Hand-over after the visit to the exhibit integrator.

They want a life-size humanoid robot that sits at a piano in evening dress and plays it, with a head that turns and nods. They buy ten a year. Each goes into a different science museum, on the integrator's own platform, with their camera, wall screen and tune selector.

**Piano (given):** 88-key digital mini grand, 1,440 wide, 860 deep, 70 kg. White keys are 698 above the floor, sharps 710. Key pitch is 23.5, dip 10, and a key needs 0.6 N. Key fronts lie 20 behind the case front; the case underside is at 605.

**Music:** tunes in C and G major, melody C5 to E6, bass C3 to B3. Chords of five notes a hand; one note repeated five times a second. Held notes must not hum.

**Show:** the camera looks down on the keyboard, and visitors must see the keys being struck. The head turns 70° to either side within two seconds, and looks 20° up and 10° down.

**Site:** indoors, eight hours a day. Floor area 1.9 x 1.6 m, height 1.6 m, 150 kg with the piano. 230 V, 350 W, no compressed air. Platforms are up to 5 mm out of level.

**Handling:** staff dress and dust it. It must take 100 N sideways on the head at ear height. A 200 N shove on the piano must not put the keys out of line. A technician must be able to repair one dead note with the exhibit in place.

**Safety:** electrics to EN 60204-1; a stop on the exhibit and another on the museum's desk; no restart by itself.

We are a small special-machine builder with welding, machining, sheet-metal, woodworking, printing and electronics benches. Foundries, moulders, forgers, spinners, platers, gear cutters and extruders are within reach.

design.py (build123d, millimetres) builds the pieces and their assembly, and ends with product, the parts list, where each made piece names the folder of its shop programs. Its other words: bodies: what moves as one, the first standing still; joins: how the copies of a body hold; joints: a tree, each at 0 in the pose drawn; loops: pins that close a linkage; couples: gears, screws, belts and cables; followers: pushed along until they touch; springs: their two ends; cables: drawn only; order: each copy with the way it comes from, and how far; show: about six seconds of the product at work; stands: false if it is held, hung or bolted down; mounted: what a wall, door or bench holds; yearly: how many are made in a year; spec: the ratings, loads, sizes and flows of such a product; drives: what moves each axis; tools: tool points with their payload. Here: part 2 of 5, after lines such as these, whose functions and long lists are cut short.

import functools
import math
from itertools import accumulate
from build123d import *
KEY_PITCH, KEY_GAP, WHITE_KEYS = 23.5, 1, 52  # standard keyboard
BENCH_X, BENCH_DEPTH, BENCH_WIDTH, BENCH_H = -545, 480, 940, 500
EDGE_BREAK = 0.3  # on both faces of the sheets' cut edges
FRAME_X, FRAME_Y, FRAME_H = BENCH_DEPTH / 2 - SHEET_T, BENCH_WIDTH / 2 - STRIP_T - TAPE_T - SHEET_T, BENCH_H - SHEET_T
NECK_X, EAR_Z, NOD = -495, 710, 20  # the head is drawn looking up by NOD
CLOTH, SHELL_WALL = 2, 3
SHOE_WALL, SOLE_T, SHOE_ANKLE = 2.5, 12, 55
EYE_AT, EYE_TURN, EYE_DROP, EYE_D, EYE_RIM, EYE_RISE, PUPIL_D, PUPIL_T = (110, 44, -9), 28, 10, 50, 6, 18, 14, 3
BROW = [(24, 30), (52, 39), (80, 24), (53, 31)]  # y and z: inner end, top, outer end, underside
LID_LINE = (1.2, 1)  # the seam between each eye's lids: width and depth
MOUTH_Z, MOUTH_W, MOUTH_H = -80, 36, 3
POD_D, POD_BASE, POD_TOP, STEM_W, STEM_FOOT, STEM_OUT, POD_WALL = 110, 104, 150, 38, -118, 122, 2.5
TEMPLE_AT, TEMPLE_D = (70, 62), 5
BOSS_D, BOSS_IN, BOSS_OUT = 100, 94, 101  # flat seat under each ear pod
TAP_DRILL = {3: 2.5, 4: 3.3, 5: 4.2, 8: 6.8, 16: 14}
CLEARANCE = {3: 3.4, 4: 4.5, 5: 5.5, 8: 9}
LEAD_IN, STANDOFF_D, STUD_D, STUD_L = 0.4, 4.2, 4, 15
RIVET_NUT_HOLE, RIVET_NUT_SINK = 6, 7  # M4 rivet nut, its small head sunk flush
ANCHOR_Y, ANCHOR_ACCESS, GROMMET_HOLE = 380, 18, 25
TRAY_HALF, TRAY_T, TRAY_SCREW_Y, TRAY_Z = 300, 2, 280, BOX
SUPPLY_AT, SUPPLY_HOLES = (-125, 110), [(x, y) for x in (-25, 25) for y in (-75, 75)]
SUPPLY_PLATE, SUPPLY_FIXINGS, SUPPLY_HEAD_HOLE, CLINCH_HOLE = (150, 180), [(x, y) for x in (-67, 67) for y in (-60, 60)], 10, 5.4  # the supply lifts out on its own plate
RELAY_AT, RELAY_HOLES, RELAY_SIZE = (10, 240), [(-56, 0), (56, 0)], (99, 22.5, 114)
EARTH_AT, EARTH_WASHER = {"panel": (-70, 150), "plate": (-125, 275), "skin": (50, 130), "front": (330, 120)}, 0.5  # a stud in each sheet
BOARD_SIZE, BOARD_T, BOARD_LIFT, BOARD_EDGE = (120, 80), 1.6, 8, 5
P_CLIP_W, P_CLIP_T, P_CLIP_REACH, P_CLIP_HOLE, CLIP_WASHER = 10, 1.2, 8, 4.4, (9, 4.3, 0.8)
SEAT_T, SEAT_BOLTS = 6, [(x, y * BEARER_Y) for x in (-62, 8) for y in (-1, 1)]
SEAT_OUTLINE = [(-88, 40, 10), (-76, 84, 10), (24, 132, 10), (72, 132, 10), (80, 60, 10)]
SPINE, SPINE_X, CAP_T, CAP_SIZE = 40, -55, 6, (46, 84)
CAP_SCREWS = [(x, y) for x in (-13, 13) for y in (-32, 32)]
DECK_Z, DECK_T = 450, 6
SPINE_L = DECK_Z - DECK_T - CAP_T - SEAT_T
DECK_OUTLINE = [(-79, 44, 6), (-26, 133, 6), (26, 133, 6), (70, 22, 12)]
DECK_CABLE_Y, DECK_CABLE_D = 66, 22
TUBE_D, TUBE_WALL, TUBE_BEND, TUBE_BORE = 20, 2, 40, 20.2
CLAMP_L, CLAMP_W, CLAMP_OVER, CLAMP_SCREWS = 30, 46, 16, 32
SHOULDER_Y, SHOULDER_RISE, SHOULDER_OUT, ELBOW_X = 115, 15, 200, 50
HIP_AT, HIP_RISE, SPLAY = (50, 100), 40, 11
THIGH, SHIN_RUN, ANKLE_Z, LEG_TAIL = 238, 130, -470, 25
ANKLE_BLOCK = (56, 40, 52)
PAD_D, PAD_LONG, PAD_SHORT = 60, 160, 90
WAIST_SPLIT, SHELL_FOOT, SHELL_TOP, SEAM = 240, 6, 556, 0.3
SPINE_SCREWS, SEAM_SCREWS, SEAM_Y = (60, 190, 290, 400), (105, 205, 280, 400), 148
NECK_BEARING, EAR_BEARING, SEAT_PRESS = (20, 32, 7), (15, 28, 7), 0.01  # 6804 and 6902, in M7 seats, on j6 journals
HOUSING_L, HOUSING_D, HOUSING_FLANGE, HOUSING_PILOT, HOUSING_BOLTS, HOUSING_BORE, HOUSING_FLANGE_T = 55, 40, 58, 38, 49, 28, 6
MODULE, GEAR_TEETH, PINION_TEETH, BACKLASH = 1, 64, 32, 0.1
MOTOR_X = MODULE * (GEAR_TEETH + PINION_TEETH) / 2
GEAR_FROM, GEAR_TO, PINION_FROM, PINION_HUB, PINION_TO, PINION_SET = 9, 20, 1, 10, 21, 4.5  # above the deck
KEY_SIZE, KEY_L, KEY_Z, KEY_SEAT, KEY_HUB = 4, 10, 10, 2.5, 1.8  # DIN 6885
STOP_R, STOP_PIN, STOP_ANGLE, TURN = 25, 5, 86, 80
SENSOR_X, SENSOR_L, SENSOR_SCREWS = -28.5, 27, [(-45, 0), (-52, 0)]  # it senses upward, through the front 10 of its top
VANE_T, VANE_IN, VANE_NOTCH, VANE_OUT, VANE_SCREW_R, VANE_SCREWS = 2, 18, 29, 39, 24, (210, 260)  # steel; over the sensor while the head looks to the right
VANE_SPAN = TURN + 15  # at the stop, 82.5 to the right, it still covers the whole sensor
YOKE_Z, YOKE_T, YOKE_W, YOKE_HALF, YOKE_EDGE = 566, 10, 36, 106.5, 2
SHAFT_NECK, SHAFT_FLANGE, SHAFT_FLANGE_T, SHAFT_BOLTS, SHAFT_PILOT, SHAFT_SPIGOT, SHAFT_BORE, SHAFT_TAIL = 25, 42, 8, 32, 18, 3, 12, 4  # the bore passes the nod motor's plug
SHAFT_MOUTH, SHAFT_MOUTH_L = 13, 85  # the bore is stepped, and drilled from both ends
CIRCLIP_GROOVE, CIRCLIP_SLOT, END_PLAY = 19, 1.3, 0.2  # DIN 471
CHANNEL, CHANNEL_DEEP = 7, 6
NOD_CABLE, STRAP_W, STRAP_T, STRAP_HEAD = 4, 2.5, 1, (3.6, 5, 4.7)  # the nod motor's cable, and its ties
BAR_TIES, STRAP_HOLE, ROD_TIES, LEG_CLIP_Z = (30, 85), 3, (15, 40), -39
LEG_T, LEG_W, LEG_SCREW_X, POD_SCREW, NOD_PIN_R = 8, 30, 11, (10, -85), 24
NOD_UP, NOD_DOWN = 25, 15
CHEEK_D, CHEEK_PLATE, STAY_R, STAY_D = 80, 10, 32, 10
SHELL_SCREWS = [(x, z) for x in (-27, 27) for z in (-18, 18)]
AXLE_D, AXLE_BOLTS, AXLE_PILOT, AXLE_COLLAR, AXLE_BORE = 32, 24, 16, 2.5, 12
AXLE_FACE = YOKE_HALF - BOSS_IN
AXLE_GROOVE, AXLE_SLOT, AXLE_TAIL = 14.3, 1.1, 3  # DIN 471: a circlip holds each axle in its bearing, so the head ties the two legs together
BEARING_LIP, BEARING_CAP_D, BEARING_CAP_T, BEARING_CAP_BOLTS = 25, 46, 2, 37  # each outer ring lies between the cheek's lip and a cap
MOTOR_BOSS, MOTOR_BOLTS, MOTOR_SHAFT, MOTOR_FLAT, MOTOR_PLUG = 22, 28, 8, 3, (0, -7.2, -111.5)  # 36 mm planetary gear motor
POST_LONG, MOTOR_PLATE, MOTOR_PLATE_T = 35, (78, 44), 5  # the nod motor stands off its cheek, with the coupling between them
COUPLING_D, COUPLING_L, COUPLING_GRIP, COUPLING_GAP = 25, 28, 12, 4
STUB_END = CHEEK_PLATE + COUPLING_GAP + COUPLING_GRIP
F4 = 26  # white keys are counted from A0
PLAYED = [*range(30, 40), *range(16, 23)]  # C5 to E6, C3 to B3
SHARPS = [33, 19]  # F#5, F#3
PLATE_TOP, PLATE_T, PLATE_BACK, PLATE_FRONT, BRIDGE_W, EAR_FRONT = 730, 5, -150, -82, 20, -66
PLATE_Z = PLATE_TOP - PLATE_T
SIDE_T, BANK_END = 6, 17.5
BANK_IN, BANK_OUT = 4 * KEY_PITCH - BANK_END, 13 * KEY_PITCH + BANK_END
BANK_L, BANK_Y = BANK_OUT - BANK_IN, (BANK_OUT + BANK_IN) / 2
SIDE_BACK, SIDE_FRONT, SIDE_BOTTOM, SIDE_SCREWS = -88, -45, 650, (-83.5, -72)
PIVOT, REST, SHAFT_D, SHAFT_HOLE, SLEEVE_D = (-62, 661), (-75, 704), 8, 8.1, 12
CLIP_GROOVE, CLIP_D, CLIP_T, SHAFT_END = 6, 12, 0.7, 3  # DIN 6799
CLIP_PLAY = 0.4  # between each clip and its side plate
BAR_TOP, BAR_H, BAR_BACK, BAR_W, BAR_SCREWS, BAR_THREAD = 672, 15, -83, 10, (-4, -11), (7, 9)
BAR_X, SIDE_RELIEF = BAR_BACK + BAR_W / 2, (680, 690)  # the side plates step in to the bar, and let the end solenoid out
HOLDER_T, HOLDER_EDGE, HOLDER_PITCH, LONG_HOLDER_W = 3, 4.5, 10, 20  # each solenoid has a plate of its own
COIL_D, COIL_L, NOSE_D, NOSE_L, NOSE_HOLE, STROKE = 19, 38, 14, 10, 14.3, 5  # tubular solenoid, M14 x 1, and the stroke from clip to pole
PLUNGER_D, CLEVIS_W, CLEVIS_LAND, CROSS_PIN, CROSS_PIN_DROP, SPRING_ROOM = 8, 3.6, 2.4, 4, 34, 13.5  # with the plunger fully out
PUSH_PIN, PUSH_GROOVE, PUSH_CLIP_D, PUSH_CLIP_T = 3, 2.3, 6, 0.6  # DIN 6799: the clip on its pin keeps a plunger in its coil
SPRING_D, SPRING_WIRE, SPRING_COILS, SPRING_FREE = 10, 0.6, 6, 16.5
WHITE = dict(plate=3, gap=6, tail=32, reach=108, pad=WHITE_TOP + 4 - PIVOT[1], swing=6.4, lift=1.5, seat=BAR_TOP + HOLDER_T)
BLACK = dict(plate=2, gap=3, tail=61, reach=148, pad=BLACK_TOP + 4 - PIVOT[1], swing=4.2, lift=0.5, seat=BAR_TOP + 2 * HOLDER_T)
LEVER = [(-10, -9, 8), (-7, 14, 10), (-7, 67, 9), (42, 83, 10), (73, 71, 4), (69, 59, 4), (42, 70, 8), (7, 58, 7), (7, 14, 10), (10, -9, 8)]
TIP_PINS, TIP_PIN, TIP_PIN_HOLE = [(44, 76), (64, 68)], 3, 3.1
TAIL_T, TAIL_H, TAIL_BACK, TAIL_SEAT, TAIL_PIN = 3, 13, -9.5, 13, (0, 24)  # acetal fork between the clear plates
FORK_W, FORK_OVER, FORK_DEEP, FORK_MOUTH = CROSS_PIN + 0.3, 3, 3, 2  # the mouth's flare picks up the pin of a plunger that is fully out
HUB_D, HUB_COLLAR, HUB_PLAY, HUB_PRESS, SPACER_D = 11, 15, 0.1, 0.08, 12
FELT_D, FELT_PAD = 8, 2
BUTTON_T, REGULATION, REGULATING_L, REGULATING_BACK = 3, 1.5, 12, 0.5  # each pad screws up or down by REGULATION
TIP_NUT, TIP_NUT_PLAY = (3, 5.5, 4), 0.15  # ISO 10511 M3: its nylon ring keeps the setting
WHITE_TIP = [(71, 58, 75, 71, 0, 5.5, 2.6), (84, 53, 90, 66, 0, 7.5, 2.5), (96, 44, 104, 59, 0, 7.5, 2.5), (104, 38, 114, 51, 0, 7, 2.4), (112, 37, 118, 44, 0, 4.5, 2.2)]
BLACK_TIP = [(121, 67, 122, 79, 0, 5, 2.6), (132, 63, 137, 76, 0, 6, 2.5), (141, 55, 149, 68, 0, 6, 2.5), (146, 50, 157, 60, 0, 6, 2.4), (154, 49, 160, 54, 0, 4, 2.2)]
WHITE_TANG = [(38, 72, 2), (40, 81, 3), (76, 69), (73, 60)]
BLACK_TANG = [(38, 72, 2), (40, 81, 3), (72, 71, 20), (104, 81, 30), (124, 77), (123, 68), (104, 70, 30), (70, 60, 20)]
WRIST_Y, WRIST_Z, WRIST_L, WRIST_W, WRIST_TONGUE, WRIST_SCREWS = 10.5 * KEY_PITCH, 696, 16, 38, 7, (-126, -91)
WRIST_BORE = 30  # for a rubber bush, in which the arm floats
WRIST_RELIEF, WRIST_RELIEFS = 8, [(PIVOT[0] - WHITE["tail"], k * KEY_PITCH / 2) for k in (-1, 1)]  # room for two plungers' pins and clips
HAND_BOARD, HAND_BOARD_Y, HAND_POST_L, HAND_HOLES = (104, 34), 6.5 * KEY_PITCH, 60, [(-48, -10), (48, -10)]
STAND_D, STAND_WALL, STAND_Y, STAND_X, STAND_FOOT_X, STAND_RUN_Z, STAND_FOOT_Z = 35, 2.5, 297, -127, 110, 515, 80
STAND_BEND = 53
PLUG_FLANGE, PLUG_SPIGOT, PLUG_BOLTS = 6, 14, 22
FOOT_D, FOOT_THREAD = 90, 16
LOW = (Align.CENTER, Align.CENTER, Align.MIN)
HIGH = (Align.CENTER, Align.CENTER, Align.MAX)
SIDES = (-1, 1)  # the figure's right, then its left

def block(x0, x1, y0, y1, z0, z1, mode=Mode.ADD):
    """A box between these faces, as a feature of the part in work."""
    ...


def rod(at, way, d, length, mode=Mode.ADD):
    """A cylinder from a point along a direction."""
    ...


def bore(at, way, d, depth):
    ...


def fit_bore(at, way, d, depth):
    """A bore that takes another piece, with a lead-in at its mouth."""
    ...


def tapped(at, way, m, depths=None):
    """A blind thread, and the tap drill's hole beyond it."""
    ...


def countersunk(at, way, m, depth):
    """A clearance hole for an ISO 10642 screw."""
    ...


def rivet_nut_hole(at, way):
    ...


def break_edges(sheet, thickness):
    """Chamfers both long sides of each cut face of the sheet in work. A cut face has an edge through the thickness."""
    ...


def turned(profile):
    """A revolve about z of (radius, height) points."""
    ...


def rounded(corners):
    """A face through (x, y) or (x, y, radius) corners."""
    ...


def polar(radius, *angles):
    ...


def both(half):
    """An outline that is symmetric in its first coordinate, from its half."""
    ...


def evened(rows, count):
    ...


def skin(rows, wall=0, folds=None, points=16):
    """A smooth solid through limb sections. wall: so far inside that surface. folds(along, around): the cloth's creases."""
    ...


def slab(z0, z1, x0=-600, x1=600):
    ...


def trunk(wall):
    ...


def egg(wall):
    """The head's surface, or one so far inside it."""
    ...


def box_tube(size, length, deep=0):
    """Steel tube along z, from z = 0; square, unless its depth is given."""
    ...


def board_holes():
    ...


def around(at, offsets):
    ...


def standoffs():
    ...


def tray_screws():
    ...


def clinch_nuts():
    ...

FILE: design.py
def make_mounting_plate():
    with BuildPart() as tray:
        with BuildSketch():
            RectangleRounded(2 * FRAME_X - 4, 2 * TRAY_HALF, 6)
        extrude(amount=TRAY_T)
        break_edges(tray, TRAY_T)
        for places, d in ((tray_screws(), CLEARANCE[5]), (around(SUPPLY_AT, SUPPLY_HOLES), SUPPLY_HEAD_HOLE), (clinch_nuts(), CLINCH_HOLE),
                          (standoffs(), STANDOFF_D), ([EARTH_AT["plate"]], STUD_D)):  # clinched fasteners need square-edged holes
            with Locations(*places):
                Hole(d / 2)
        chamfer([rim for rim in tray.edges().filter_by(GeomType.CIRCLE) if math.isclose(rim.radius, SUPPLY_HEAD_HOLE / 2)], EDGE_BREAK)  # the holes that stay open
    return tray.part


def bare_board(size, holes):
    with BuildPart() as board:
        with BuildSketch():
            Rectangle(*size)
            with Locations(*holes):
                Circle(3.2 / 2, mode=Mode.SUBTRACT)
        extrude(amount=BOARD_T)
    return board.part


def make_finger_board():
    return bare_board(BOARD_SIZE, board_holes())


def make_controller_board():
    return bare_board(BOARD_SIZE, board_holes())


# ---------------------------------------------------------------- the figure's frame and shells
def mirrored(half):
    """An outline that is symmetric in y, from its half."""
    return [*half, *[(c[0], -c[1], *c[2:]) for c in half[::-1]]]


def hip(side):
    """The hip clamp's seat, with x along the thigh."""
    return Pos(HIP_AT[0], side * HIP_AT[1], SEAT_T) * Rot(0, 0, side * SPLAY)


def shoulder(side):
    return Pos(0, side * SHOULDER_Y, DECK_Z) * Rot(0, 0, side * 90)


def clamp_screws(seat):
    return [tuple((seat(side) * Pos(0, k * CLAMP_SCREWS / 2)).position)[:2] for side in SIDES for k in SIDES]


def make_seat_plate():
    with BuildPart() as plate:
        extrude(rounded(mirrored(SEAT_OUTLINE)), SEAT_T)
        with Locations(*SEAT_BOLTS):
            Hole(CLEARANCE[8] / 2, 2 * SEAT_T)
        Hole((GROMMET_HOLE + 9) / 2, 2 * SEAT_T)
        bore((SPINE_X, 0, 0), (0, 0, 1), 10, SEAT_T)  # vents the spine
        for x, y in clamp_screws(hip):
            countersunk((x, y, 0), (0, 0, 1), 5, SEAT_T)
    return plate.part


def make_spine():
    with BuildPart() as spine:
        box_tube(SPINE, SPINE_L)
        for z in SPINE_SCREWS:
            rivet_nut_hole((-SPINE / 2, 0, z - SEAT_T), (1, 0, 0))
    return spine.part


def make_spine_cap():
    with BuildPart() as cap:
        with BuildSketch():
            RectangleRounded(*CAP_SIZE, 4)
            with Locations(*CAP_SCREWS):
                Circle(5 / 2, mode=Mode.SUBTRACT)
        extrude(amount=CAP_T)
    return cap.part


def motor_screws(x=0):
    return around((x, 0), polar(MOTOR_BOLTS / 2, 45, 135, 225, 315))


def housing_screws():
    return polar(HOUSING_BOLTS / 2, 45, 135, 225, 315)


def make_shoulder_deck():
    with BuildPart() as deck:
        extrude(rounded(mirrored(DECK_OUTLINE)), -DECK_T)
        for x, d in ((0, HOUSING_PILOT), (MOTOR_X, MOTOR_BOSS + 0.1)):
            fit_bore((x, 0, -DECK_T), (0, 0, 1), d, DECK_T)
        for places, d in ((housing_screws(), 4), (polar(STOP_R, -STOP_ANGLE, STOP_ANGLE), STOP_PIN), (SENSOR_SCREWS, 3),
                          (around((SPINE_X, 0), CAP_SCREWS) + clamp_screws(shoulder), CLEARANCE[5]), ([(0, side * DECK_CABLE_Y) for side in SIDES], DECK_CABLE_D)):
            with Locations(*places):
                Hole(d / 2, DECK_T)
        for x, y in motor_screws(MOTOR_X):
            countersunk((x, y, 0), (0, 0, -1), 3, DECK_T)
    return deck.part


def tube_clamp(rise):
    """A block that holds a limb's tube along x by a set screw."""
    with BuildPart() as clamp:
        Box(CLAMP_L, CLAMP_W, rise + CLAMP_OVER, align=LOW)
        fit_bore((CLAMP_L / 2, 0, rise), (-1, 0, 0), TUBE_BORE, CLAMP_L)
        bore((0, 0, rise), (0, 0, 1), 5, CLAMP_OVER)
        for k in SIDES:
            tapped((0, k * CLAMP_SCREWS / 2, 0), (0, 0, 1), 5)
    return clamp.part


def make_shoulder_clamp():
    return tube_clamp(SHOULDER_RISE)


def make_hip_clamp():
    return tube_clamp(HIP_RISE)


def bent_tube(path, radius, d, wall):
    with BuildPart() as tube:
        with BuildLine() as line:
            FilletPolyline(*path, radius=radius)
        with BuildSketch(Plane(path[0], z_dir=Vector(path[1]) - Vector(path[0]))):
            Circle(d / 2)
            Circle(d / 2 - wall, mode=Mode.SUBTRACT)
        sweep(path=line.wire())
    return tube.part


def arm_path(side):
    high, low = DECK_Z + SHOULDER_RISE, WRIST_Z - BENCH_H
    return [(0, side * (SHOULDER_Y - CLAMP_L / 2 - 2), high), (0, side * SHOULDER_OUT, high), (ELBOW_X, side * WRIST_Y, low), (PLATE_BACK + WRIST_L - 1 - NECK_X, side * WRIST_Y, low)]


def make_right_arm_tube():
    return bent_tube(arm_path(-1), TUBE_BEND, TUBE_D, TUBE_WALL)


def make_left_arm_tube():
    return bent_tube(arm_path(1), TUBE_BEND, TUBE_D, TUBE_WALL)


LEG_PATH = [(-LEG_TAIL, 0, HIP_RISE), (THIGH, 0, HIP_RISE), (THIGH + SHIN_RUN, 0, ANKLE_Z - SEAT_T)]  # from the hip clamp's seat
SHIN_WAY = (Vector(LEG_PATH[1]) - Vector(LEG_PATH[2])).normalized()


def make_leg_tube():
    return bent_tube(LEG_PATH, TUBE_BEND, TUBE_D, TUBE_WALL)


def make_ankle_block():
    with BuildPart() as ankle:
        with BuildSketch():
            RectangleRounded(*ANKLE_BLOCK[:2], 16)
        extrude(amount=ANKLE_BLOCK[2])
        bore((0, 0, BENCH_H + ANKLE_Z - SOLE_T), SHIN_WAY, TUBE_D + 0.3, 60)
    return ankle.part


def make_padding(length):
    with BuildPart() as foam:
        Cylinder(PAD_D / 2, length, align=LOW)
        Hole(TUBE_D / 2, length)
    return foam.part


def trunk_shell(front, z0, z1):
    """A quarter of the trunk. The rear ones are screwed to the spine, the front ones to them."""
    way = 1 if front else -1
    room = slab(z0, z1, *sorted((way * SEAM / 2, way * 300)))
    seam = [(side * SEAM_Y, z) for side in SIDES for z in SEAM_SCREWS if z0 < z < z1]
    back = [z for z in SPINE_SCREWS if z0 < z < z1 and not front]
    with BuildPart() as shell:
        add(trunk(CLOTH) & room)
        add(trunk(CLOTH + SHELL_WALL), mode=Mode.SUBTRACT)
        posts = [Solid.make_cylinder(7, 150, Plane((0, y, z), z_dir=(way, 0, 0))) for y, z in seam]
        posts += [Solid.make_cylinder(8, 80, Plane((SPINE_X - SPINE / 2, 0, z), z_dir=(-1, 0, 0))) for z in back]
        add([post & trunk(CLOTH + 1) for post in posts])
        for y, z in seam:
            if front:
                bore((0, y, z), (1, 0, 0), 3.1, 16)
            else:
                bore((0, y, z), (-1, 0, 0), CLEARANCE[4], 4)
                bore((-4, y, z), (-1, 0, 0), 9, 150)
        for z in back:
            bore((SPINE_X - SPINE / 2, 0, z), (-1, 0, 0), CLEARANCE[4], 4)
            bore((SPINE_X - SPINE / 2 - 4, 0, z), (-1, 0, 0), 9, 80)
        if z1 > DECK_Z:
            bore((0, -250, DECK_Z + SHOULDER_RISE), (0, 1, 0), TUBE_D + 14, 500)
        elif front:
            for side in SIDES:
                block(HIP_AT[0], 200, side * (HIP_AT[1] - 10), side * 175, 0, SEAT_T + HIP_RISE + 16, Mode.SUBTRACT)
    return shell.part


def make_chest_shell():
    return trunk_shell(True, WAIST_SPLIT + SEAM, SHELL_TOP)


def make_back_shell():
    return trunk_shell(False, WAIST_SPLIT + SEAM, SHELL_TOP)


def make_belly_shell():
    return trunk_shell(True, SHELL_FOOT, WAIST_SPLIT)


def make_loin_shell():
    return trunk_shell(False, SHELL_FOOT, WAIST_SPLIT)


# ---------------------------------------------------------------- neck
def make_neck_housing():
    seat, wide = NECK_BEARING[1] - SEAT_PRESS, NECK_BEARING[2]
    under, foot = -DECK_T - HOUSING_FLANGE_T, -HOUSING_L
    pilot = (HOUSING_PILOT - 0.05) / 2
    with BuildPart() as housing:
        turned([(seat / 2 + 0.3, 0), (pilot - 0.5, 0), (pilot, -0.5), (pilot, -DECK_T), (HOUSING_FLANGE / 2, -DECK_T), (HOUSING_FLANGE / 2, under), (HOUSING_D / 2, under),
                (HOUSING_D / 2, foot + 0.5), (HOUSING_D / 2 - 0.5, foot), (seat / 2 + 0.3, foot), (seat / 2, foot + 0.3), (seat / 2, foot + wide), (HOUSING_BORE / 2, foot + wide),
                (HOUSING_BORE / 2, -wide), (seat / 2, -wide), (seat / 2, -0.3)])
        for x, y in housing_screws():
            bore((x, y, under), (0, 0, 1), CLEARANCE[4], HOUSING_FLANGE_T)
    return housing.part


def shaft_screws():
    return polar(SHAFT_BOLTS / 2, 45, 135, 225, 315)


def make_neck_shaft():
    journal, top, foot = NECK_BEARING[0] / 2, YOKE_Z - DECK_Z, -HOUSING_L - SHAFT_TAIL
    pilot, groove, step = (SHAFT_PILOT - 0.05) / 2, -HOUSING_L - END_PLAY, top + SHAFT_SPIGOT - SHAFT_MOUTH_L
    with BuildPart() as shaft:
        turned([(SHAFT_BORE / 2, foot), (journal - 0.5, foot), (journal, foot + 0.5), (journal, groove - CIRCLIP_SLOT), (CIRCLIP_GROOVE / 2, groove - CIRCLIP_SLOT),
                (CIRCLIP_GROOVE / 2, groove), (journal, groove), (journal, GEAR_TO), (SHAFT_NECK / 2, GEAR_TO), (SHAFT_NECK / 2, top - SHAFT_FLANGE_T),
                (SHAFT_FLANGE / 2, top - SHAFT_FLANGE_T), (SHAFT_FLANGE / 2, top), (pilot, top), (pilot, top + SHAFT_SPIGOT - 0.5), (pilot - 0.5, top + SHAFT_SPIGOT),
                (SHAFT_MOUTH / 2, top + SHAFT_SPIGOT), (SHAFT_MOUTH / 2, step), (SHAFT_BORE / 2, step - 0.3)])
        for x, y in shaft_screws():
            bore((x, y, top), (0, 0, -1), 4, SHAFT_FLANGE_T)
        with BuildSketch(Plane((journal - KEY_SEAT, 0, KEY_Z), x_dir=(0, 0, 1), z_dir=(1, 0, 0))):
            SlotOverall(KEY_L, KEY_SIZE)
        extrude(amount=KEY_SIZE, mode=Mode.SUBTRACT)
    return shaft.part


def gear_outline(teeth):
    """Involute teeth of 20 degrees, one of them on +x."""
    pitch = MODULE * teeth / 2
    base, root, tip = pitch * math.cos(math.radians(20)), pitch - 1.25 * MODULE, pitch + MODULE
    involute = lambda r: math.tan(math.acos(min(base / r, 1))) - math.acos(min(base / r, 1))
    half = lambda r: math.degrees((math.pi * MODULE - BACKLASH) / (4 * pitch) + involute(pitch) - involute(r))
    edges = []
    for middle in (360 * k / teeth for k in range(teeth)):
        up, down = ([polar(r, middle + way * half(r))[0] for r in (root, pitch, tip)] for way in SIDES)
        following = polar(root, middle + 360 / teeth - half(root))[0]
        edges += [Edge.make_three_point_arc(*up), Edge.make_line(up[2], down[2]), Edge.make_three_point_arc(*down[::-1]), Edge.make_line(down[0], following)]
    return Face(Wire(edges))


GEAR_BOSS, GEAR_HUB, PINION_BOSS = 23.5, 34, 16  # the vane passes the pinion's boss


def make_neck_gear():
    with BuildPart() as gear:
        extrude(Pos(0, 0, GEAR_FROM) * gear_outline(GEAR_TEETH), GEAR_TO - GEAR_FROM, dir=(0, 0, 1))
        rod((0, 0, 0), (0, 0, 1), GEAR_BOSS, 1)
        rod((0, 0, 1), (0, 0, 1), GEAR_HUB, GEAR_FROM)
        fit_bore((0, 0, GEAR_TO), (0, 0, -1), NECK_BEARING[0], GEAR_TO)
        block(0, NECK_BEARING[0] / 2 + KEY_HUB, -KEY_SIZE / 2, KEY_SIZE / 2, 0, GEAR_TO, Mode.SUBTRACT)
        bore((-STOP_R, 0, 0), (0, 0, 1), STOP_PIN, GEAR_TO)
        for x, y in vane_screws():
            bore((x, y, GEAR_FROM), (0, 0, 1), 3, GEAR_TO - GEAR_FROM)
    return gear.part


def vane_screws():
    return polar(VANE_SCREW_R, *VANE_SCREWS)


def make_home_vane():
    """Its edge marks straight ahead, and the sensor's state tells to which side of it the head stands."""
    edge, notch, end = 180, 195, 180 + VANE_SPAN
    with BuildPart() as vane:
        with BuildSketch():
            with BuildLine():
                ThreePointArc(*polar(VANE_OUT, edge, notch, end))
                ThreePointArc(*polar(VANE_IN, notch, VANE_SCREWS[0], end))
                Line(*polar(VANE_IN, end), *polar(VANE_OUT, end))
                Polyline(*polar(VANE_OUT, edge), *polar(VANE_NOTCH, edge, notch), *polar(VANE_IN, notch))  # clear of the gear's pin
            make_face()
        extrude(amount=VANE_T, dir=(0, 0, 1))
        for x, y in vane_screws():
            countersunk((x, y, 0), (0, 0, 1), 3, VANE_T)
    return vane.part


def make_pinion():
    with BuildPart() as pinion:
        extrude(Pos(0, 0, PINION_HUB) * gear_outline(PINION_TEETH), PINION_TO - PINION_HUB, dir=(0, 0, 1))
        rod((0, 0, PINION_FROM), (0, 0, 1), PINION_BOSS, PINION_HUB)
        fit_bore((0, 0, PINION_FROM), (0, 0, 1), MOTOR_SHAFT, PINION_TO)
        bore((0, 0, PINION_SET), (1, 0, 0), 4, PINION_BOSS)
    return pinion.part


def strap_holes():
    return [(k * (NOD_CABLE + STRAP_T) / 2, y) for y in BAR_TIES for k in SIDES]


def make_yoke_bar():
    with BuildPart() as bar:
        Box(YOKE_W, 2 * YOKE_HALF, YOKE_T, align=LOW)
        chamfer(bar.edges().filter_by(Axis.Y).group_by(Axis.Z)[-1], YOKE_EDGE)  # no sharp edge under the chin
        fit_bore((0, 0, 0), (0, 0, 1), SHAFT_PILOT, YOKE_T)
        block(-CHANNEL / 2, CHANNEL / 2, 0, YOKE_HALF, YOKE_T - CHANNEL_DEEP, YOKE_T, Mode.SUBTRACT)  # the nod motor's cable lies in it
        with Locations(*strap_holes()):
            Hole(STRAP_HOLE / 2, YOKE_T)
        for x, y in shaft_screws():
            countersunk((x, y, YOKE_T), (0, 0, -1), 4, YOKE_T)
        for side in SIDES:
            for k in SIDES:
                tapped((k * LEG_SCREW_X, side * YOKE_HALF, YOKE_T / 2), (0, -side, 0), 5)
    return bar.part


def axle_holes():
    return polar(AXLE_BOLTS / 2, 90, 210, 330)


LEG_FOOT_Z, LEG_CLIP_SCREW = YOKE_Z - EAR_Z, (NOD_CABLE / 2 + P_CLIP_REACH, LEG_CLIP_Z)


def make_yoke_leg():
    with BuildPart() as leg:
        with BuildSketch():
            add(rounded(both([(LEG_W / 2, 0), (LEG_W / 2, LEG_FOOT_Z + 22), (YOKE_W / 2, LEG_FOOT_Z + 16), (YOKE_W / 2, LEG_FOOT_Z, 2)])))
            Circle(YOKE_W / 2)
            with Locations((0, LEG_FOOT_Z)):
                SlotOverall(58, CHANNEL, rotation=90, mode=Mode.SUBTRACT)
            for places, d in ((axle_holes(), CLEARANCE[3]), ([(0, -NOD_PIN_R)], STOP_PIN), ([(k * POD_SCREW[0], POD_SCREW[1]) for k in SIDES], 3),
                              ([(k * LEG_SCREW_X, LEG_FOOT_Z + YOKE_T / 2) for k in SIDES], CLEARANCE[5]), ([LEG_CLIP_SCREW], 4)):
                with Locations(*places):
                    Circle(d / 2, mode=Mode.SUBTRACT)
        extrude(amount=LEG_T)
        fit_bore((0, 0, 0), (0, 0, 1), AXLE_PILOT, LEG_T)
    return leg.part


def axle_profile():
    """From the journal's inner end, over the circlip's groove and the bearing's shoulder, to the pilot's end."""
    journal, pilot, groove = EAR_BEARING[0] / 2, (AXLE_PILOT - 0.05) / 2, AXLE_GROOVE / 2
    inner, clip, shoulder = -CHEEK_PLATE - AXLE_TAIL, -CHEEK_PLATE - AXLE_SLOT, EAR_BEARING[2] - CHEEK_PLATE
    return [(journal - 0.4, inner), (journal, inner + 0.4), (journal, clip), (groove, clip), (groove, -CHEEK_PLATE), (journal, -CHEEK_PLATE), (journal, shoulder),
            (journal + 1.25, shoulder), (journal + 1.25, AXLE_COLLAR), (AXLE_D / 2, AXLE_COLLAR),
            (AXLE_D / 2, AXLE_FACE), (pilot, AXLE_FACE), (pilot, AXLE_FACE + LEG_T), (pilot - 0.5, AXLE_FACE + LEG_T + 0.5)]


def make_nod_axle():
    """The left one: the motor's cable and its plug pass through it."""
    outside, r = axle_profile(), AXLE_BORE / 2
    inner, outer = outside[0][1], outside[-1][1]
    with BuildPart() as axle:
        turned([(r, inner + LEAD_IN), (r + LEAD_IN, inner), *outside, (r + LEAD_IN, outer), (r, outer - LEAD_IN)])
        for x, y in axle_holes():
            bore((x, y, AXLE_COLLAR), (0, 0, 1), 3, AXLE_FACE - AXLE_COLLAR)
    return axle.part


def make_drive_axle():
    """The right one: its stub and flat are those of the motor's shaft."""
    outside, r = axle_profile(), MOTOR_SHAFT / 2
    with BuildPart() as axle:
        turned([(0, -STUB_END), (r - 0.4, -STUB_END), (r, 0.4 - STUB_END), (r, outside[0][1]), *outside, (0, outside[-1][1])])
        block(-r, r, -r, -MOTOR_FLAT, -STUB_END, COUPLING_GRIP + 0.5 - STUB_END, Mode.SUBTRACT)
        for x, y in axle_holes():
            bore((x, y, AXLE_COLLAR), (0, 0, 1), 3, AXLE_FACE - AXLE_COLLAR)
    return axle.part


POSTS, BEARING_CAP_SCREWS = polar(STAY_R, 0, 180), polar(BEARING_CAP_BOLTS / 2, 90, 210, 330)


def make_head_cheek():
    seat, floor, lip, rim = (EAR_BEARING[1] - SEAT_PRESS) / 2, EAR_BEARING[2] - CHEEK_PLATE, BEARING_LIP / 2, CHEEK_D / 2
    with BuildPart() as cheek:
        turned([(lip, 0), (rim, 0), (rim, 0.5 - CHEEK_PLATE), (rim - 0.5, -CHEEK_PLATE), (seat + 0.3, -CHEEK_PLATE), (seat, 0.3 - CHEEK_PLATE), (seat, floor), (lip, floor)])
        for places, m in ((SHELL_SCREWS, 4), (BEARING_CAP_SCREWS, 3)):
            with Locations(*places):
                Hole(m / 2, CHEEK_PLATE)
        for x, y in POSTS + polar(STAY_R, 90, 270):
            countersunk((x, y, 0), (0, 0, -1), 4, CHEEK_PLATE)
    return cheek.part


def make_bearing_cap():
    with BuildPart() as cap:
        with BuildSketch():
            Circle(BEARING_CAP_D / 2)
            Circle(BEARING_LIP / 2, mode=Mode.SUBTRACT)
            with Locations(*BEARING_CAP_SCREWS):
                Circle(CLEARANCE[3] / 2, mode=Mode.SUBTRACT)
        extrude(amount=BEARING_CAP_T)
    return cap.part


def make_motor_post():
    with BuildPart() as post:
        Cylinder(STAY_D / 2, POST_LONG)
        chamfer(post.edges().filter_by(GeomType.CIRCLE), 0.5)
        Hole(TAP_DRILL[4] / 2, POST_LONG)
        for k in SIDES:
            tapped((0, 0, k * POST_LONG / 2), (0, 0, -k), 4)
    return post.part


def make_motor_plate():
    with BuildPart() as plate:
        with BuildSketch():
            RectangleRounded(*MOTOR_PLATE, 12)
            for places, d in (([(0, 0)], MOTOR_BOSS + 0.3), (motor_screws(), CLEARANCE[3]), (POSTS, CLEARANCE[4])):
                with Locations(*places):
                    Circle(d / 2, mode=Mode.SUBTRACT)
        extrude(amount=MOTOR_PLATE_T)
    return plate.part


STAY_HALF = BOSS_IN - CHEEK_PLATE


def make_tie_rod():
    with BuildPart() as tie:
        Cylinder(STAY_D / 2, 2 * STAY_HALF)
        chamfer(tie.edges().filter_by(GeomType.CIRCLE), 0.5)
        for k in SIDES:
            tapped((0, 0, k * STAY_HALF), (0, 0, -k), 4)
    return tie.part


# ---------------------------------------------------------------- head
def eye(side):
    """The floor of an eye's socket."""
    return Pos(EYE_AT[0], side * EYE_AT[1], EYE_AT[2]) * Rot(0, 0, side * EYE_TURN) * Rot(0, 90 + EYE_DROP, 0)


@functools.cache
def head_shell():
    with BuildPart() as shell:
        add(egg(0))
        rod((0, -BOSS_OUT, 0), (0, 1, 0), BOSS_D, 2 * BOSS_OUT)
        add(egg(SHELL_WALL) & Solid.make_box(400, 2 * BOSS_IN - 2, 400, Plane((-200, 1 - BOSS_IN, -200))), mode=Mode.SUBTRACT)
        bore((0, -BOSS_IN, 0), (0, 1, 0), CHEEK_D + 4, 2 * BOSS_IN)
        with BuildSketch(Plane.XZ):  # room for the axles, and the arcs in which the stop pins run
            Circle(NOD_PIN_R - 3)
            spread = math.degrees(STOP_PIN / 2 / NOD_PIN_R) + 4
            Polygon((0, 0), *polar(NOD_PIN_R + 4, -90 - NOD_UP - spread, -105, -90, -80, -90 + NOD_DOWN + spread), align=None)
        extrude(amount=POD_TOP, both=True, mode=Mode.SUBTRACT)
        for side in SIDES:
            for x, z in SHELL_SCREWS:
                bore((x, side * BOSS_IN, z), (0, side, 0), CLEARANCE[4], 4)
                bore((x, side * (BOSS_IN + 4), z), (0, side, 0), 8.5, 10)
    return shell.part


def make_face_shell():
    with BuildPart() as face:
        add(head_shell() & slab(-200, 200, SEAM / 2, 200))
        add([eye(side) * Pos(0, 0, -3) * Solid.make_cylinder(EYE_D / 2 + 4, 20) & egg(1) for side in SIDES])
        with Locations(*[eye(side) for side in SIDES]):
            Cylinder(EYE_D / 2 + 1.5, 30, align=LOW, mode=Mode.SUBTRACT)
            Cylinder(12.4 / 2, 10, mode=Mode.SUBTRACT)
        with BuildSketch(Plane.YZ.offset(60)):
            with Locations((0, MOUTH_Z)):
                SlotOverall(MOUTH_W, MOUTH_H)
        extrude(amount=80, mode=Mode.SUBTRACT)
        bore((TEMPLE_AT[0], -BOSS_OUT, TEMPLE_AT[1]), (0, 1, 0), TEMPLE_D, 2 * BOSS_OUT)  # a small hole in each temple
    return face.part


def make_skull_shell():
    with BuildPart() as skull:
        add(head_shell() & slab(-200, 200, -200, -SEAM / 2))
    return skull.part


def make_eye():
    with BuildPart() as ball:
        with BuildSketch(Plane.XZ):
            with BuildLine():
                Polyline((0, EYE_RISE), (0, -3), (6, -3), (6, 0), (EYE_D / 2, 0), (EYE_D / 2, EYE_RIM))
                TangentArc((0, EYE_RISE), (EYE_D / 2, EYE_RIM), tangent=(1, 0))
            make_face()
        revolve(axis=Axis.Z)
        wide, deep = LID_LINE
        with BuildSketch(Plane.YZ):
            with BuildLine():
                ThreePointArc((-EYE_D / 2 - 1, EYE_RIM - 2 * deep), (0, EYE_RISE - deep), (EYE_D / 2 + 1, EYE_RIM - 2 * deep))
                Polyline(*both([(EYE_D / 2 + 1, EYE_RIM - 2 * deep), (EYE_D / 2 + 1, EYE_RISE + 1)]))
            make_face()
        extrude(amount=wide / 2, both=True, mode=Mode.SUBTRACT)
        bore((0, 0, EYE_RISE - PUPIL_T), (0, 0, 1), PUPIL_D + 0.3, PUPIL_T)
    return ball.part


def make_pupil():
    with BuildPart() as pupil:
        Cylinder(PUPIL_D / 2, PUPIL_T, align=LOW)
    return pupil.part

def make_left_brow():
    inner, top, outer, under = BROW
    with BuildPart() as brow:
        with BuildSketch(Plane.YZ.offset(30)):
            with BuildLine():
                ThreePointArc(inner, top, outer)
                Line(outer, (outer[0], outer[1] - 3))
                ThreePointArc((outer[0], outer[1] - 3), under, (inner[0], inner[1] - 4))
                Line((inner[0], inner[1] - 4), inner)
            make_face()
        extrude(amount=130)
        add(egg(-2.5), mode=Mode.INTERSECT)
        add(egg(-0.1), mode=Mode.SUBTRACT)
    return brow.part


def make_right_brow():
    with BuildPart() as brow:
        add(make_left_brow().mirror(Plane.XZ))
    return brow.part


def make_ear_pod():
    """A dome with a stem, which cover the yoke's leg and the cable on it. z = 0 is the leg's inner face."""
    base, top, out = POD_BASE - YOKE_HALF, POD_TOP - YOKE_HALF, STEM_OUT - YOKE_HALF
    with BuildPart() as pod:
        for wall, mode in ((0, Mode.ADD), (POD_WALL, Mode.SUBTRACT)):
            with BuildSketch(Plane.XZ) as dome:
                with Locations((0, base)):
                    Ellipse(POD_D / 2 - wall, top - base - wall)
                    Rectangle(POD_D, POD_D, align=(Align.MIN, Align.MIN), mode=Mode.INTERSECT)
            revolve(dome.sketch, Axis.Z, mode=mode)
            stem = rounded(both([(STEM_W / 2 - wall, base), (STEM_W / 2 - wall, out - wall, 7 - wall)]))
            extrude(Plane.XZ * stem, -STEM_FOOT, mode=mode)
        for k in SIDES:
            at = (k * POD_SCREW[0], POD_SCREW[1], LEG_T)
            rod(at, (0, 0, 1), 10, out - LEG_T - 2)
            bore(at, (0, 0, 1), CLEARANCE[3], 5)
            bore((*at[:2], LEG_T + 5), (0, 0, 1), 6.4, out)
    return pod.part


# ---------------------------------------------------------------- stand and hands
STAND_PATH = [(STAND_X, 0, PLATE_Z - PLUG_FLANGE), (STAND_X, 0, STAND_RUN_Z), (STAND_FOOT_X, 0, STAND_RUN_Z), (STAND_FOOT_X, 0, STAND_FOOT_Z)]


def make_stand_tube():
    return bent_tube(STAND_PATH, STAND_BEND, STAND_D, STAND_WALL)


def plug_profile():
    """A plug for the stand's tube: its outer face on z = 0, its spigot up."""
    spigot, top = STAND_D / 2 - STAND_WALL - 0.2, PLUG_FLANGE + PLUG_SPIGOT
    return [(0, 0), (STAND_D / 2, 0), (STAND_D / 2, PLUG_FLANGE), (spigot, PLUG_FLANGE), (spigot, top - 1), (spigot - 1, top), (0, top)]


def plug_screws():
    return polar(PLUG_BOLTS / 2, 0, 90, 180, 270)


def make_top_plug():
    with BuildPart() as plug:
        turned(plug_profile())
        for x, y in plug_screws():
            tapped((x, y, 0), (0, 0, 1), 4)
    return plug.part


def make_foot_plug():
    with BuildPart() as plug:
        turned(plug_profile())
        bore((0, 0, 0), (0, 0, 1), FOOT_THREAD, PLUG_FLANGE + PLUG_SPIGOT)
    return plug.part


SIDE_YS = [BANK_IN - SIDE_T / 2, BANK_OUT + SIDE_T / 2]


def side_screws():
    return [(x, side * y) for side in SIDES for y in SIDE_YS for x in SIDE_SCREWS]


def stand_screws():
    return [place for side in SIDES for place in around((STAND_X, side * STAND_Y), plug_screws())]


def wrist_screws():
    return [(x, side * WRIST_Y) for side in SIDES for x in WRIST_SCREWS]


def make_hand_plate():
    inner, outer = SIDE_YS
    bridge, end = PLATE_FRONT - BRIDGE_W, outer + 5
    half = [(PLATE_FRONT, inner - 18, 6), (EAR_FRONT, inner - 5), (EAR_FRONT, inner + 5), (PLATE_FRONT, inner + 18, 6), (PLATE_FRONT, outer - 18, 6), (EAR_FRONT, outer - 5),
            (EAR_FRONT, end), (PLATE_BACK, end, 6), (PLATE_BACK, inner, 8), (bridge, inner, 6)]
    with BuildPart() as plate:
        extrude(rounded(mirrored(half)), -PLATE_T)
        for places, m in ((stand_screws(), 4), (wrist_screws(), 5)):
            with Locations(*places):
                Hole(CLEARANCE[m] / 2, PLATE_T)
        for x, y in side_screws():
            countersunk((x, y, 0), (0, 0, -1), 3, PLATE_T)
    return plate.part


def make_wrist_block():
    front, low = WRIST_SCREWS[1] + 7, WRIST_Z - PLATE_Z - WRIST_W / 2
    with BuildPart() as wrist:
        side = rounded([(PLATE_BACK, 0), (front, 0), (front, -WRIST_TONGUE), (PLATE_BACK + WRIST_L, -WRIST_TONGUE, 6.5), (PLATE_BACK + WRIST_L, low), (PLATE_BACK, low)])
        extrude(Plane.XZ * side, WRIST_W / 2, both=True)
        fit_bore((PLATE_BACK, 0, WRIST_Z - PLATE_Z), (1, 0, 0), WRIST_BORE, WRIST_L)
        for x in WRIST_SCREWS:
            bore((x, 0, 0), (0, 0, -1), 5, WRIST_TONGUE + 2)
        with Locations(*WRIST_RELIEFS):
            Hole(WRIST_RELIEF / 2, WRIST_TONGUE)
    return wrist.part


def make_hand_board():
    return bare_board(HAND_BOARD, HAND_HOLES)


BAR_FIXINGS = [(BAR_X, BAR_TOP + z) for z in BAR_SCREWS]


def make_side_plate():
    """Drawn in the product's x and z."""
    with BuildPart() as plate:
        extrude(rounded([(SIDE_BACK, PLATE_Z), (SIDE_FRONT, PLATE_Z, 3), (SIDE_FRONT, SIDE_BOTTOM, 3), (BAR_BACK, SIDE_BOTTOM, 3),
                         (BAR_BACK, SIDE_RELIEF[0], 8), (SIDE_BACK, SIDE_RELIEF[1], 8)]), SIDE_T / 2, both=True)
        for at in (PIVOT, REST):
            for side in SIDES:
                fit_bore((*at, side * SIDE_T / 2), (0, 0, -side), SHAFT_HOLE, SIDE_T)
        with Locations(*BAR_FIXINGS):
            Hole(CLEARANCE[3] / 2, SIDE_T)
        for x in SIDE_SCREWS:
            tapped((x, PLATE_Z, 0), (0, -1, 0), 3)
    return plate.part


FINGERS = [(WHITE, (F4 - k) * KEY_PITCH) for k in PLAYED] + [(BLACK, (F4 - k - 0.5) * KEY_PITCH) for k in SHARPS]  # kind, y


HOLDER_SCREWS = [(BAR_X - PIVOT[0] + WHITE["tail"], k * HOLDER_PITCH / 2) for k in SIDES]  # from the solenoid's axis
SHARP_SCREWS = [(HOLDER_SCREWS[0][0] + WHITE["tail"] - BLACK["tail"], k * (KEY_PITCH - HOLDER_PITCH) / 2) for k in SIDES]


def coil_holder(width, back, radius, holes=()):
    """A plate that carries one solenoid. Two screws from below hold it, and it slides out backward."""
    with BuildPart() as holder:
        extrude(rounded(mirrored([(back, width / 2, radius), (HOLDER_SCREWS[0][0] + HOLDER_EDGE, width / 2, HOLDER_EDGE)])), HOLDER_T)
        for places, d in (([(0, 0)], NOSE_HOLE), (HOLDER_SCREWS, 3), (holes, CLEARANCE[3])):
            for x, y in places:
                bore((x, y, 0), (0, 0, 1), d, HOLDER_T)
    return holder.part


def make_coil_holder():
    return coil_holder(COIL_D, -COIL_D / 2, COIL_D / 2 - 0.5)


def make_long_holder():
    """For F and G, which carry the holder of F sharp behind them."""
    return coil_holder(LONG_HOLDER_W, SHARP_SCREWS[0][0] - HOLDER_EDGE, HOLDER_EDGE, SHARP_SCREWS)


def holder_ys(side):
    """The screws of one bank's holders, from the middle of its bar."""
    return [y - side * BANK_Y + v for kind, y in FINGERS if kind is WHITE and y * side > 0 for _, v in HOLDER_SCREWS]


def post_ys(side):
    """The two posts of a bank's hand board, from the middle of the bar."""
    return [side * (HAND_BOARD_Y - BANK_Y) + u for u, _ in HAND_HOLES]


def solenoid_bar(side):
    with BuildPart() as bar:
        Box(BAR_W, BANK_L, BAR_H, align=HIGH)
        with Locations(*[(0, y) for y in holder_ys(side)]):
            Hole(CLEARANCE[3] / 2, BAR_H)
        for end in SIDES:
            for z in BAR_SCREWS:
                tapped((0, end * BANK_L / 2, z), (0, -end, 0), 3, BAR_THREAD)
        for y in post_ys(side):
            bore((-BAR_W / 2, y, -BAR_H / 2), (1, 0, 0), 3, BAR_W)
    return bar.part


def make_right_solenoid_bar():
    return solenoid_bar(-1)


def make_left_solenoid_bar():
    return solenoid_bar(1)


CLIP_Y = BANK_L / 2 + SIDE_T + CLIP_PLAY


def make_bank_shaft():
    r, groove, end = SHAFT_D / 2, CLIP_Y + CLIP_T + 0.05, CLIP_Y + SHAFT_END
    half = [(r, CLIP_Y), (CLIP_GROOVE / 2, CLIP_Y), (CLIP_GROOVE / 2, groove), (r, groove), (r, end - 0.5), (r - 0.5, end), (0, end)]
    with BuildPart() as shaft:
        turned(mirrored(half))
    return shaft.part


def lever_plate(kind):
    with BuildPart() as plate:
        with BuildSketch():
            add(rounded(LEVER))
            Circle(HUB_D / 2, mode=Mode.SUBTRACT)
            with Locations(*TIP_PINS, TAIL_PIN):
                Circle(TIP_PIN_HOLE / 2, mode=Mode.SUBTRACT)
        extrude(amount=kind["plate"])
    return plate.part


def fork_level(kind):
    return kind["seat"] - CROSS_PIN_DROP + kind["lift"] - PIVOT[1]


def finger_tail(kind):
    """It takes the plunger's pin in its fork, sits on the hub, and drives both plates by a dowel."""
    end, middle, top = -kind["tail"] - FORK_OVER, fork_level(kind), TAIL_PIN[1] + 5
    upper, under = middle + TAIL_H / 2, middle - TAIL_H / 2
    with BuildPart() as tail:
        with BuildSketch():
            add(rounded([(end, under, 1), (end, upper, 1), (TAIL_BACK, upper, 4), (TAIL_BACK, 4, 10), (-5, top, 4), (5, top, 4), (12, -6, 10), (-6, under, 16)]))
            with Locations((end, middle)):
                SlotOverall(2 * (FORK_OVER + FORK_DEEP + FORK_W / 2), FORK_W, mode=Mode.SUBTRACT)
                RegularPolygon(FORK_W / 2 + FORK_MOUTH, 4, mode=Mode.SUBTRACT)
            Circle(TAIL_SEAT / 2, mode=Mode.SUBTRACT)
            with Locations(TAIL_PIN):
                Circle(TIP_PIN / 2, mode=Mode.SUBTRACT)
        extrude(amount=TAIL_T / 2, both=True)
    return tail.part


def make_white_tail():
    return finger_tail(WHITE)


def make_black_tail():
    return finger_tail(BLACK)


def make_white_lever():
    return lever_plate(WHITE)


def make_black_lever():
    return lever_plate(BLACK)


HUB_SHORT = WHITE["gap"] / 2 + WHITE["plate"] + HUB_PLAY
HUB_ENDS = {"white": (-HUB_SHORT, KEY_PITCH - HUB_SHORT - HUB_PLAY), "black": (HUB_SHORT + HUB_PLAY - KEY_PITCH / 2, KEY_PITCH / 2 - HUB_SHORT - HUB_PLAY)}
SPACER_L = 3 * KEY_PITCH - HUB_PLAY


def finger_hub(kind, low, high):
    """The finger's bearing. Its ends keep the fingers at the keys' pitch."""
    neck, seat, half = (HUB_D - 0.05) / 2, (TAIL_SEAT + HUB_PRESS) / 2, kind["gap"] / 2
    collar = [(seat, TAIL_T / 2), (HUB_COLLAR / 2, TAIL_T / 2), (HUB_COLLAR / 2, half)] if kind["gap"] > TAIL_T else [(seat, half)]  # the tail is pressed on up to it
    with BuildPart() as hub:
        turned([(0, low), (neck - 0.3, low), (neck, low + 0.3), (neck, -half), (seat - 0.3, -half), (seat, 0.3 - half), *collar, (neck, half), (neck, high - 0.3), (neck - 0.3, high), (0, high)])
        for end, inward in ((low, 1), (high, -1)):
            fit_bore((0, 0, end), (0, 0, inward), SHAFT_HOLE, high - low)
    return hub.part


def make_white_hub():
    return finger_hub(WHITE, *HUB_ENDS["white"])


def make_black_hub():
    return finger_hub(BLACK, *HUB_ENDS["black"])


def make_shaft_spacer():
    with BuildPart() as spacer:
        Cylinder(SPACER_D / 2, SPACER_L, align=LOW)
        for end, inward in ((0, 1), (SPACER_L, -1)):
            fit_bore((0, 0, end), (0, 0, inward), SHAFT_HOLE, SPACER_L)
    return spacer.part


PAD_STACK = FELT_PAD + BUTTON_T + REGULATION  # from the pad's face to the tip's underside


def finger_tip(kind, tang, rows):
    under, (m, across, high) = kind["pad"] + PAD_STACK, TIP_NUT
    with BuildPart() as tip:
        add(skin(evened(rows, 7), points=8))
        extrude(Plane.XZ * rounded(tang), kind["gap"] / 2, both=True)
        if kind is WHITE:  # shoulders for the ends of the plates
            for side in SIDES:
                extrude(Plane.XZ.offset(side * kind["gap"] / 2) * rounded([(60, 54), (67.8, 54), (75.3, 76), (60, 76)]), side * 8, mode=Mode.SUBTRACT)
        block(0, 200, -10, 10, 0, under, Mode.SUBTRACT)
        with BuildSketch(Plane((kind["reach"], 0, under))):  # the regulating screw's nut, and the way for its key from above
            RegularPolygon((across + TIP_NUT_PLAY) / 2, 6, major_radius=False)
        extrude(amount=high, mode=Mode.SUBTRACT)
        bore((kind["reach"], 0, under), (0, 0, 1), CLEARANCE[m], 2 * REGULATING_L)
        for u, w in TIP_PINS:
            bore((u, -10, w), (0, 1, 0), TIP_PIN_HOLE, 20)
    return tip.part


def make_white_tip():
    return finger_tip(WHITE, WHITE_TANG, WHITE_TIP)


def make_black_tip():
    return finger_tip(BLACK, BLACK_TANG, BLACK_TIP)


def make_felt_pad():
    with BuildPart() as pad:
        Cylinder(FELT_D / 2, FELT_PAD, align=LOW)
    return pad.part


def make_pad_button():
    with BuildPart() as button:
        Cylinder(FELT_D / 2, BUTTON_T, align=LOW)
        chamfer(button.edges().group_by(Axis.Z)[-1], 0.5)
        Hole(TIP_NUT[0] / 2, BUTTON_T)
    return button.part


def spring_length(kind):
    return SPRING_ROOM - kind["lift"]


def make_return_spring():
    return plain_tube(SPRING_D, SPRING_D - 2 * SPRING_WIRE, spring_length(WHITE))


def make_black_spring():
    return plain_tube(SPRING_D, SPRING_D - 2 * SPRING_WIRE, spring_length(BLACK))


# ---------------------------------------------------------------- bought parts
def plain_tube(outer, inner, length):
    with BuildPart() as tube:
        Cylinder(outer / 2, length, align=LOW)
        Hole(inner / 2, length)
    return tube.part


def hexagon(across, z0, z1, mode=Mode.ADD):
    with BuildSketch(Plane.XY.offset(z0)) as section:
        RegularPolygon(across / 2, 6, major_radius=False)
    extrude(section.sketch, z1 - z0, mode=mode)


def make_screw(standard, m, length):
    """ISO 4762, 7380, 10642 and 4026 screws, and the tapping screw."""
    r = m / 2
    if standard == "ISO4762":
        head, high, key = {3: (5.5, 3, 2.5), 4: (7, 4, 3), 5: (8.5, 5, 4), 8: (13, 8, 6)}[m]
        crown = [(r, 0), (head / 2, 0), (head / 2, high - 0.3), (head / 2 - 0.3, high), (0, high)]
    elif standard == "ISO10642":
        head, high, key = {3: (6.7, 0, 2), 4: (8.9, 0, 2.5), 5: (11.2, 0, 3)}[m]
        crown = [(r, r - head / 2), (head / 2, 0), (0, 0)]
    elif standard == "ISO4026":
        high, key, crown = 0, m / 2, [(r, 0), (0, 0)]
    else:
        head, high, key = {3: (5.7, 1.65, 2), 3.9: (7.5, 2.8, 2.5), 4: (7.6, 2.2, 2.5), 5: (9.5, 2.75, 3)}[m]
        crown = [(r, 0), (head / 2, 0), (head / 2, 0.2 * high), (0.4 * head, 0.65 * high), (0.27 * head, high), (0, high)]
    with BuildPart() as screw:
        turned([(0, -length), (r - 0.1 * m, -length), (r, 0.1 * m - length), *crown])
        hexagon(key, high - 0.45 * m, high, Mode.SUBTRACT)
    return screw.part


def make_nut(m, across, high):
    with BuildPart() as nut:
        hexagon(across, 0, high)
        Hole(m / 2, high)
    return nut.part


def make_lock_nut(m, across, high):
    """ISO 10511, with its nylon ring."""
    with BuildPart() as nut:
        hexagon(across, 0, 0.8 * m)
        Cylinder(across / 2 - 0.2, high, align=LOW)
        Hole(m / 2, high)
    return nut.part


def make_rivet_nut():  # the collar that folds behind the wall is left out
    with BuildPart() as nut:
        turned([(2.35, 0), (3.45, 0), (RIVET_NUT_HOLE / 2, -0.45), (RIVET_NUT_HOLE / 2, -10.5), (2, -10.5), (2, -6), (2.35, -6)])
    return nut.part


def make_stud():
    with BuildPart() as stud:
        Cylinder(STUD_D / 2, STUD_L, align=LOW)
        chamfer(stud.edges().group_by(Axis.Z)[-1], 0.45)
    return stud.part


def make_spring_pin(length):
    """ISO 8752, as driven in; its slot lies in the line of the load."""
    with BuildPart() as pin:
        Cylinder(STOP_PIN / 2, length, align=LOW)
        chamfer(pin.edges().filter_by(GeomType.CIRCLE), 0.5)
        Hole(STOP_PIN / 2 - 1, length)
        block(0, STOP_PIN, -0.3, 0.3, 0, length, Mode.SUBTRACT)
    return pin.part


def make_cable_tie():
    with BuildPart() as tie:
        bundle = GROMMET_HOLE - 6
        add(plain_tube(bundle + 2.4, bundle, 3.6))
        block(-3.2, 3.2, bundle / 2 + 0.5, bundle / 2 + 5.1, 0, 6.2)
    return tie.part


def make_rod_tie(rod_d, cable_d):
    """A cable tie round a rod along z and a cable that lies on it at +x."""
    apart = (rod_d + cable_d) / 2
    touch = math.degrees(math.acos((rod_d - cable_d) / 2 / apart))
    with BuildPart() as tie:
        with BuildSketch():
            for strap, mode in ((STRAP_T, Mode.ADD), (0, Mode.SUBTRACT)):
                Circle(rod_d / 2 + strap, mode=mode)
                add(rounded(mirrored([*polar(rod_d / 2 + strap, touch), *around((apart, 0), polar(cable_d / 2 + strap, touch))])), mode=mode)
                with Locations((apart, 0)):
                    Circle(cable_d / 2 + strap, mode=mode)
        extrude(amount=STRAP_W / 2, both=True)
        with Locations((-(rod_d + STRAP_T + STRAP_HEAD[0]) / 2, 0)):
            Box(*STRAP_HEAD)
    return tie.part


def make_bar_tie():
    """A cable tie through the floor of the yoke bar's channel, with its head below."""
    middle = YOKE_T - CHANNEL_DEEP + NOD_CABLE / 2
    with BuildPart() as tie:
        with BuildSketch():
            for strap, mode in ((STRAP_T, Mode.ADD), (0, Mode.SUBTRACT)):
                with Locations((middle, 0)):
                    Circle(NOD_CABLE / 2 + strap, mode=mode)
                    Rectangle(middle + strap, NOD_CABLE + 2 * strap, align=(Align.MAX, Align.CENTER), mode=mode)
        extrude(amount=STRAP_W / 2, both=True)
        Box(*STRAP_HEAD, align=(Align.MAX, Align.CENTER, Align.CENTER))
    return tie.part


def make_dowel(d, length):
    with BuildPart() as dowel:
        Cylinder(d / 2, length, align=LOW)
        chamfer(dowel.edges().filter_by(GeomType.CIRCLE), 0.3)
    return dowel.part


def make_bearing_ring(size, inner):
    shaft, seat, wide = size
    split = shaft + 0.32 * (seat - shaft)
    return plain_tube(split, shaft, wide) if inner else plain_tube(seat, split + 0.5, wide)


def e_clip(outer, groove, thickness):
    with BuildPart() as clip:
        add(plain_tube(outer, groove, thickness))
        block(0, outer, -0.43 * groove, 0.43 * groove, 0, thickness, Mode.SUBTRACT)
    return clip.part


def make_hand_post():
    with BuildPart() as post:
        hexagon(5.5, 0, HAND_POST_L)
        rod((0, 0, 0), (0, 0, -1), 3, 6)
        bore((0, 0, HAND_POST_L), (0, 0, -1), 3, 9)
    return post.part


def make_parallel_key():
    with BuildPart() as key:
        with BuildSketch():
            SlotOverall(KEY_L, KEY_SIZE)
        extrude(amount=KEY_SIZE)
    return key.part


def make_coupling():
    """Two slit clamp hubs with D bores, and an acetal disc that slides between them."""
    with BuildPart() as coupling:
        Cylinder(COUPLING_D / 2, COUPLING_L, align=LOW)
        for end, inward in ((0, 1), (COUPLING_L, -1)):
            with BuildSketch(Plane.XY.offset(end)):
                Circle(MOTOR_SHAFT / 2)
                with Locations((MOTOR_FLAT, 0)):
                    Rectangle(MOTOR_SHAFT, MOTOR_SHAFT, align=(Align.MIN, Align.CENTER), mode=Mode.SUBTRACT)
            extrude(amount=inward * (COUPLING_GRIP + 0.5), mode=Mode.SUBTRACT)
            block(-COUPLING_D, 0, -0.6, 0.6, end, end + inward * 8, Mode.SUBTRACT)
            rod((-8, -8, end + inward * 4), (0, 1, 0), 3, 13)
            bore((-8, 6, end + inward * 4), (0, 1, 0), 6, 10)
            with BuildSketch(Plane.XY.offset(end + inward * 9)):
                Circle(COUPLING_D / 2)
                Circle(COUPLING_D / 2 - 1, mode=Mode.SUBTRACT)
            extrude(amount=inward * 0.6, mode=Mode.SUBTRACT)
    return coupling.part


def make_home_sensor():
    with BuildPart() as sensor:
        block(SENSOR_X - SENSOR_L, SENSOR_X, -5, 5, 0, 6)
        with Locations(*SENSOR_SCREWS):
            Hole(3.2 / 2, 6)
    return sensor.part


PLUNGER_TOP, LEAD_Z = 16, 30


def make_solenoid():
    with BuildPart() as coil:
        Cylinder(COIL_D / 2, COIL_L, align=LOW)
        chamfer(coil.edges().group_by(Axis.Z)[-1], 0.8)
        Cylinder(NOSE_D / 2, NOSE_L, align=HIGH)
        rod((0, 0, LEAD_Z), (-1, 0, 0), 4, COIL_D / 2 + 1)  # the grommet of its leads
        bore((0, 0, -NOSE_L), (0, 0, 1), PLUNGER_D + 0.1, NOSE_L + PLUNGER_TOP + STROKE)
        bore((0, 0, 0), (0, 0, 1), PUSH_PIN + 0.1, COIL_L)
    return coil.part


def make_plunger():
    seat, pin, groove = -NOSE_L - SPRING_ROOM, -CROSS_PIN_DROP, COIL_L + PUSH_CLIP_T + 0.05
    r, push = PLUNGER_D / 2, PUSH_PIN / 2
    with BuildPart() as plunger:
        turned([(0, pin - 4.5), (r, pin - 4.5), (r, seat - 0.8), (5.5, seat - 0.8), (5.5, seat), (r, seat), (r, PLUNGER_TOP), (push, PLUNGER_TOP),
                (push, COIL_L), (PUSH_GROOVE / 2, COIL_L), (PUSH_GROOVE / 2, groove), (push, groove), (push, groove + 1), (0, groove + 1)])
        with BuildSketch(Plane.XY.offset(pin - 4.5)):  # the clevis, chamfered at both mouths
            add(rounded(mirrored(both([(CLEVIS_LAND + r, CLEVIS_W / 2 + r), (CLEVIS_LAND, CLEVIS_W / 2)]))))
        extrude(amount=seat - pin + 2.5, mode=Mode.SUBTRACT)
        rod((0, 0.6 - r, pin), (0, 1, 0), CROSS_PIN, PLUNGER_D - 1.2)
    return plunger.part


def make_screw_foot():
    with BuildPart() as foot:
        turned([(0, 0), (FOOT_D / 2, 0), (FOOT_D / 2, 7), (18, 9), (14, 22), (FOOT_THREAD / 2, 22), (FOOT_THREAD / 2, STAND_FOOT_Z + 30), (0, STAND_FOOT_Z + 30)])
        with PolarLocations(33, 3):
            Hole(CLEARANCE[8] / 2, 12)  # for the floor screws; on them it can be reset by thirds of a turn, 0.7 in height
    return foot.part


RELAY_ROWS, RELAY_PITCH = {"in": -42, "first": -30, "second": 30, "out": 42}, 5  # four screw terminals in each


def make_relay():
    with BuildPart() as relay:
        Box(*RELAY_SIZE, align=LOW)
        Box(2 * RELAY_HOLES[1][0] + 10, 14, 3, align=LOW)
        with Locations(*[(x, (k - 1.5) * RELAY_PITCH, RELAY_SIZE[2]) for x in RELAY_ROWS.values() for k in range(4)]):
            Hole(3.6 / 2, 8)
        with Locations(*RELAY_HOLES):
            Hole(CLEARANCE[4] / 2, 3)
    return relay.part


def make_clinch_nut():
    with BuildPart() as nut:
        turned([(2, -0.9), (CLINCH_HOLE / 2, -0.9), (CLINCH_HOLE / 2, 0), (3.95, 0), (3.95, 2), (2, 2)])
    return nut.part
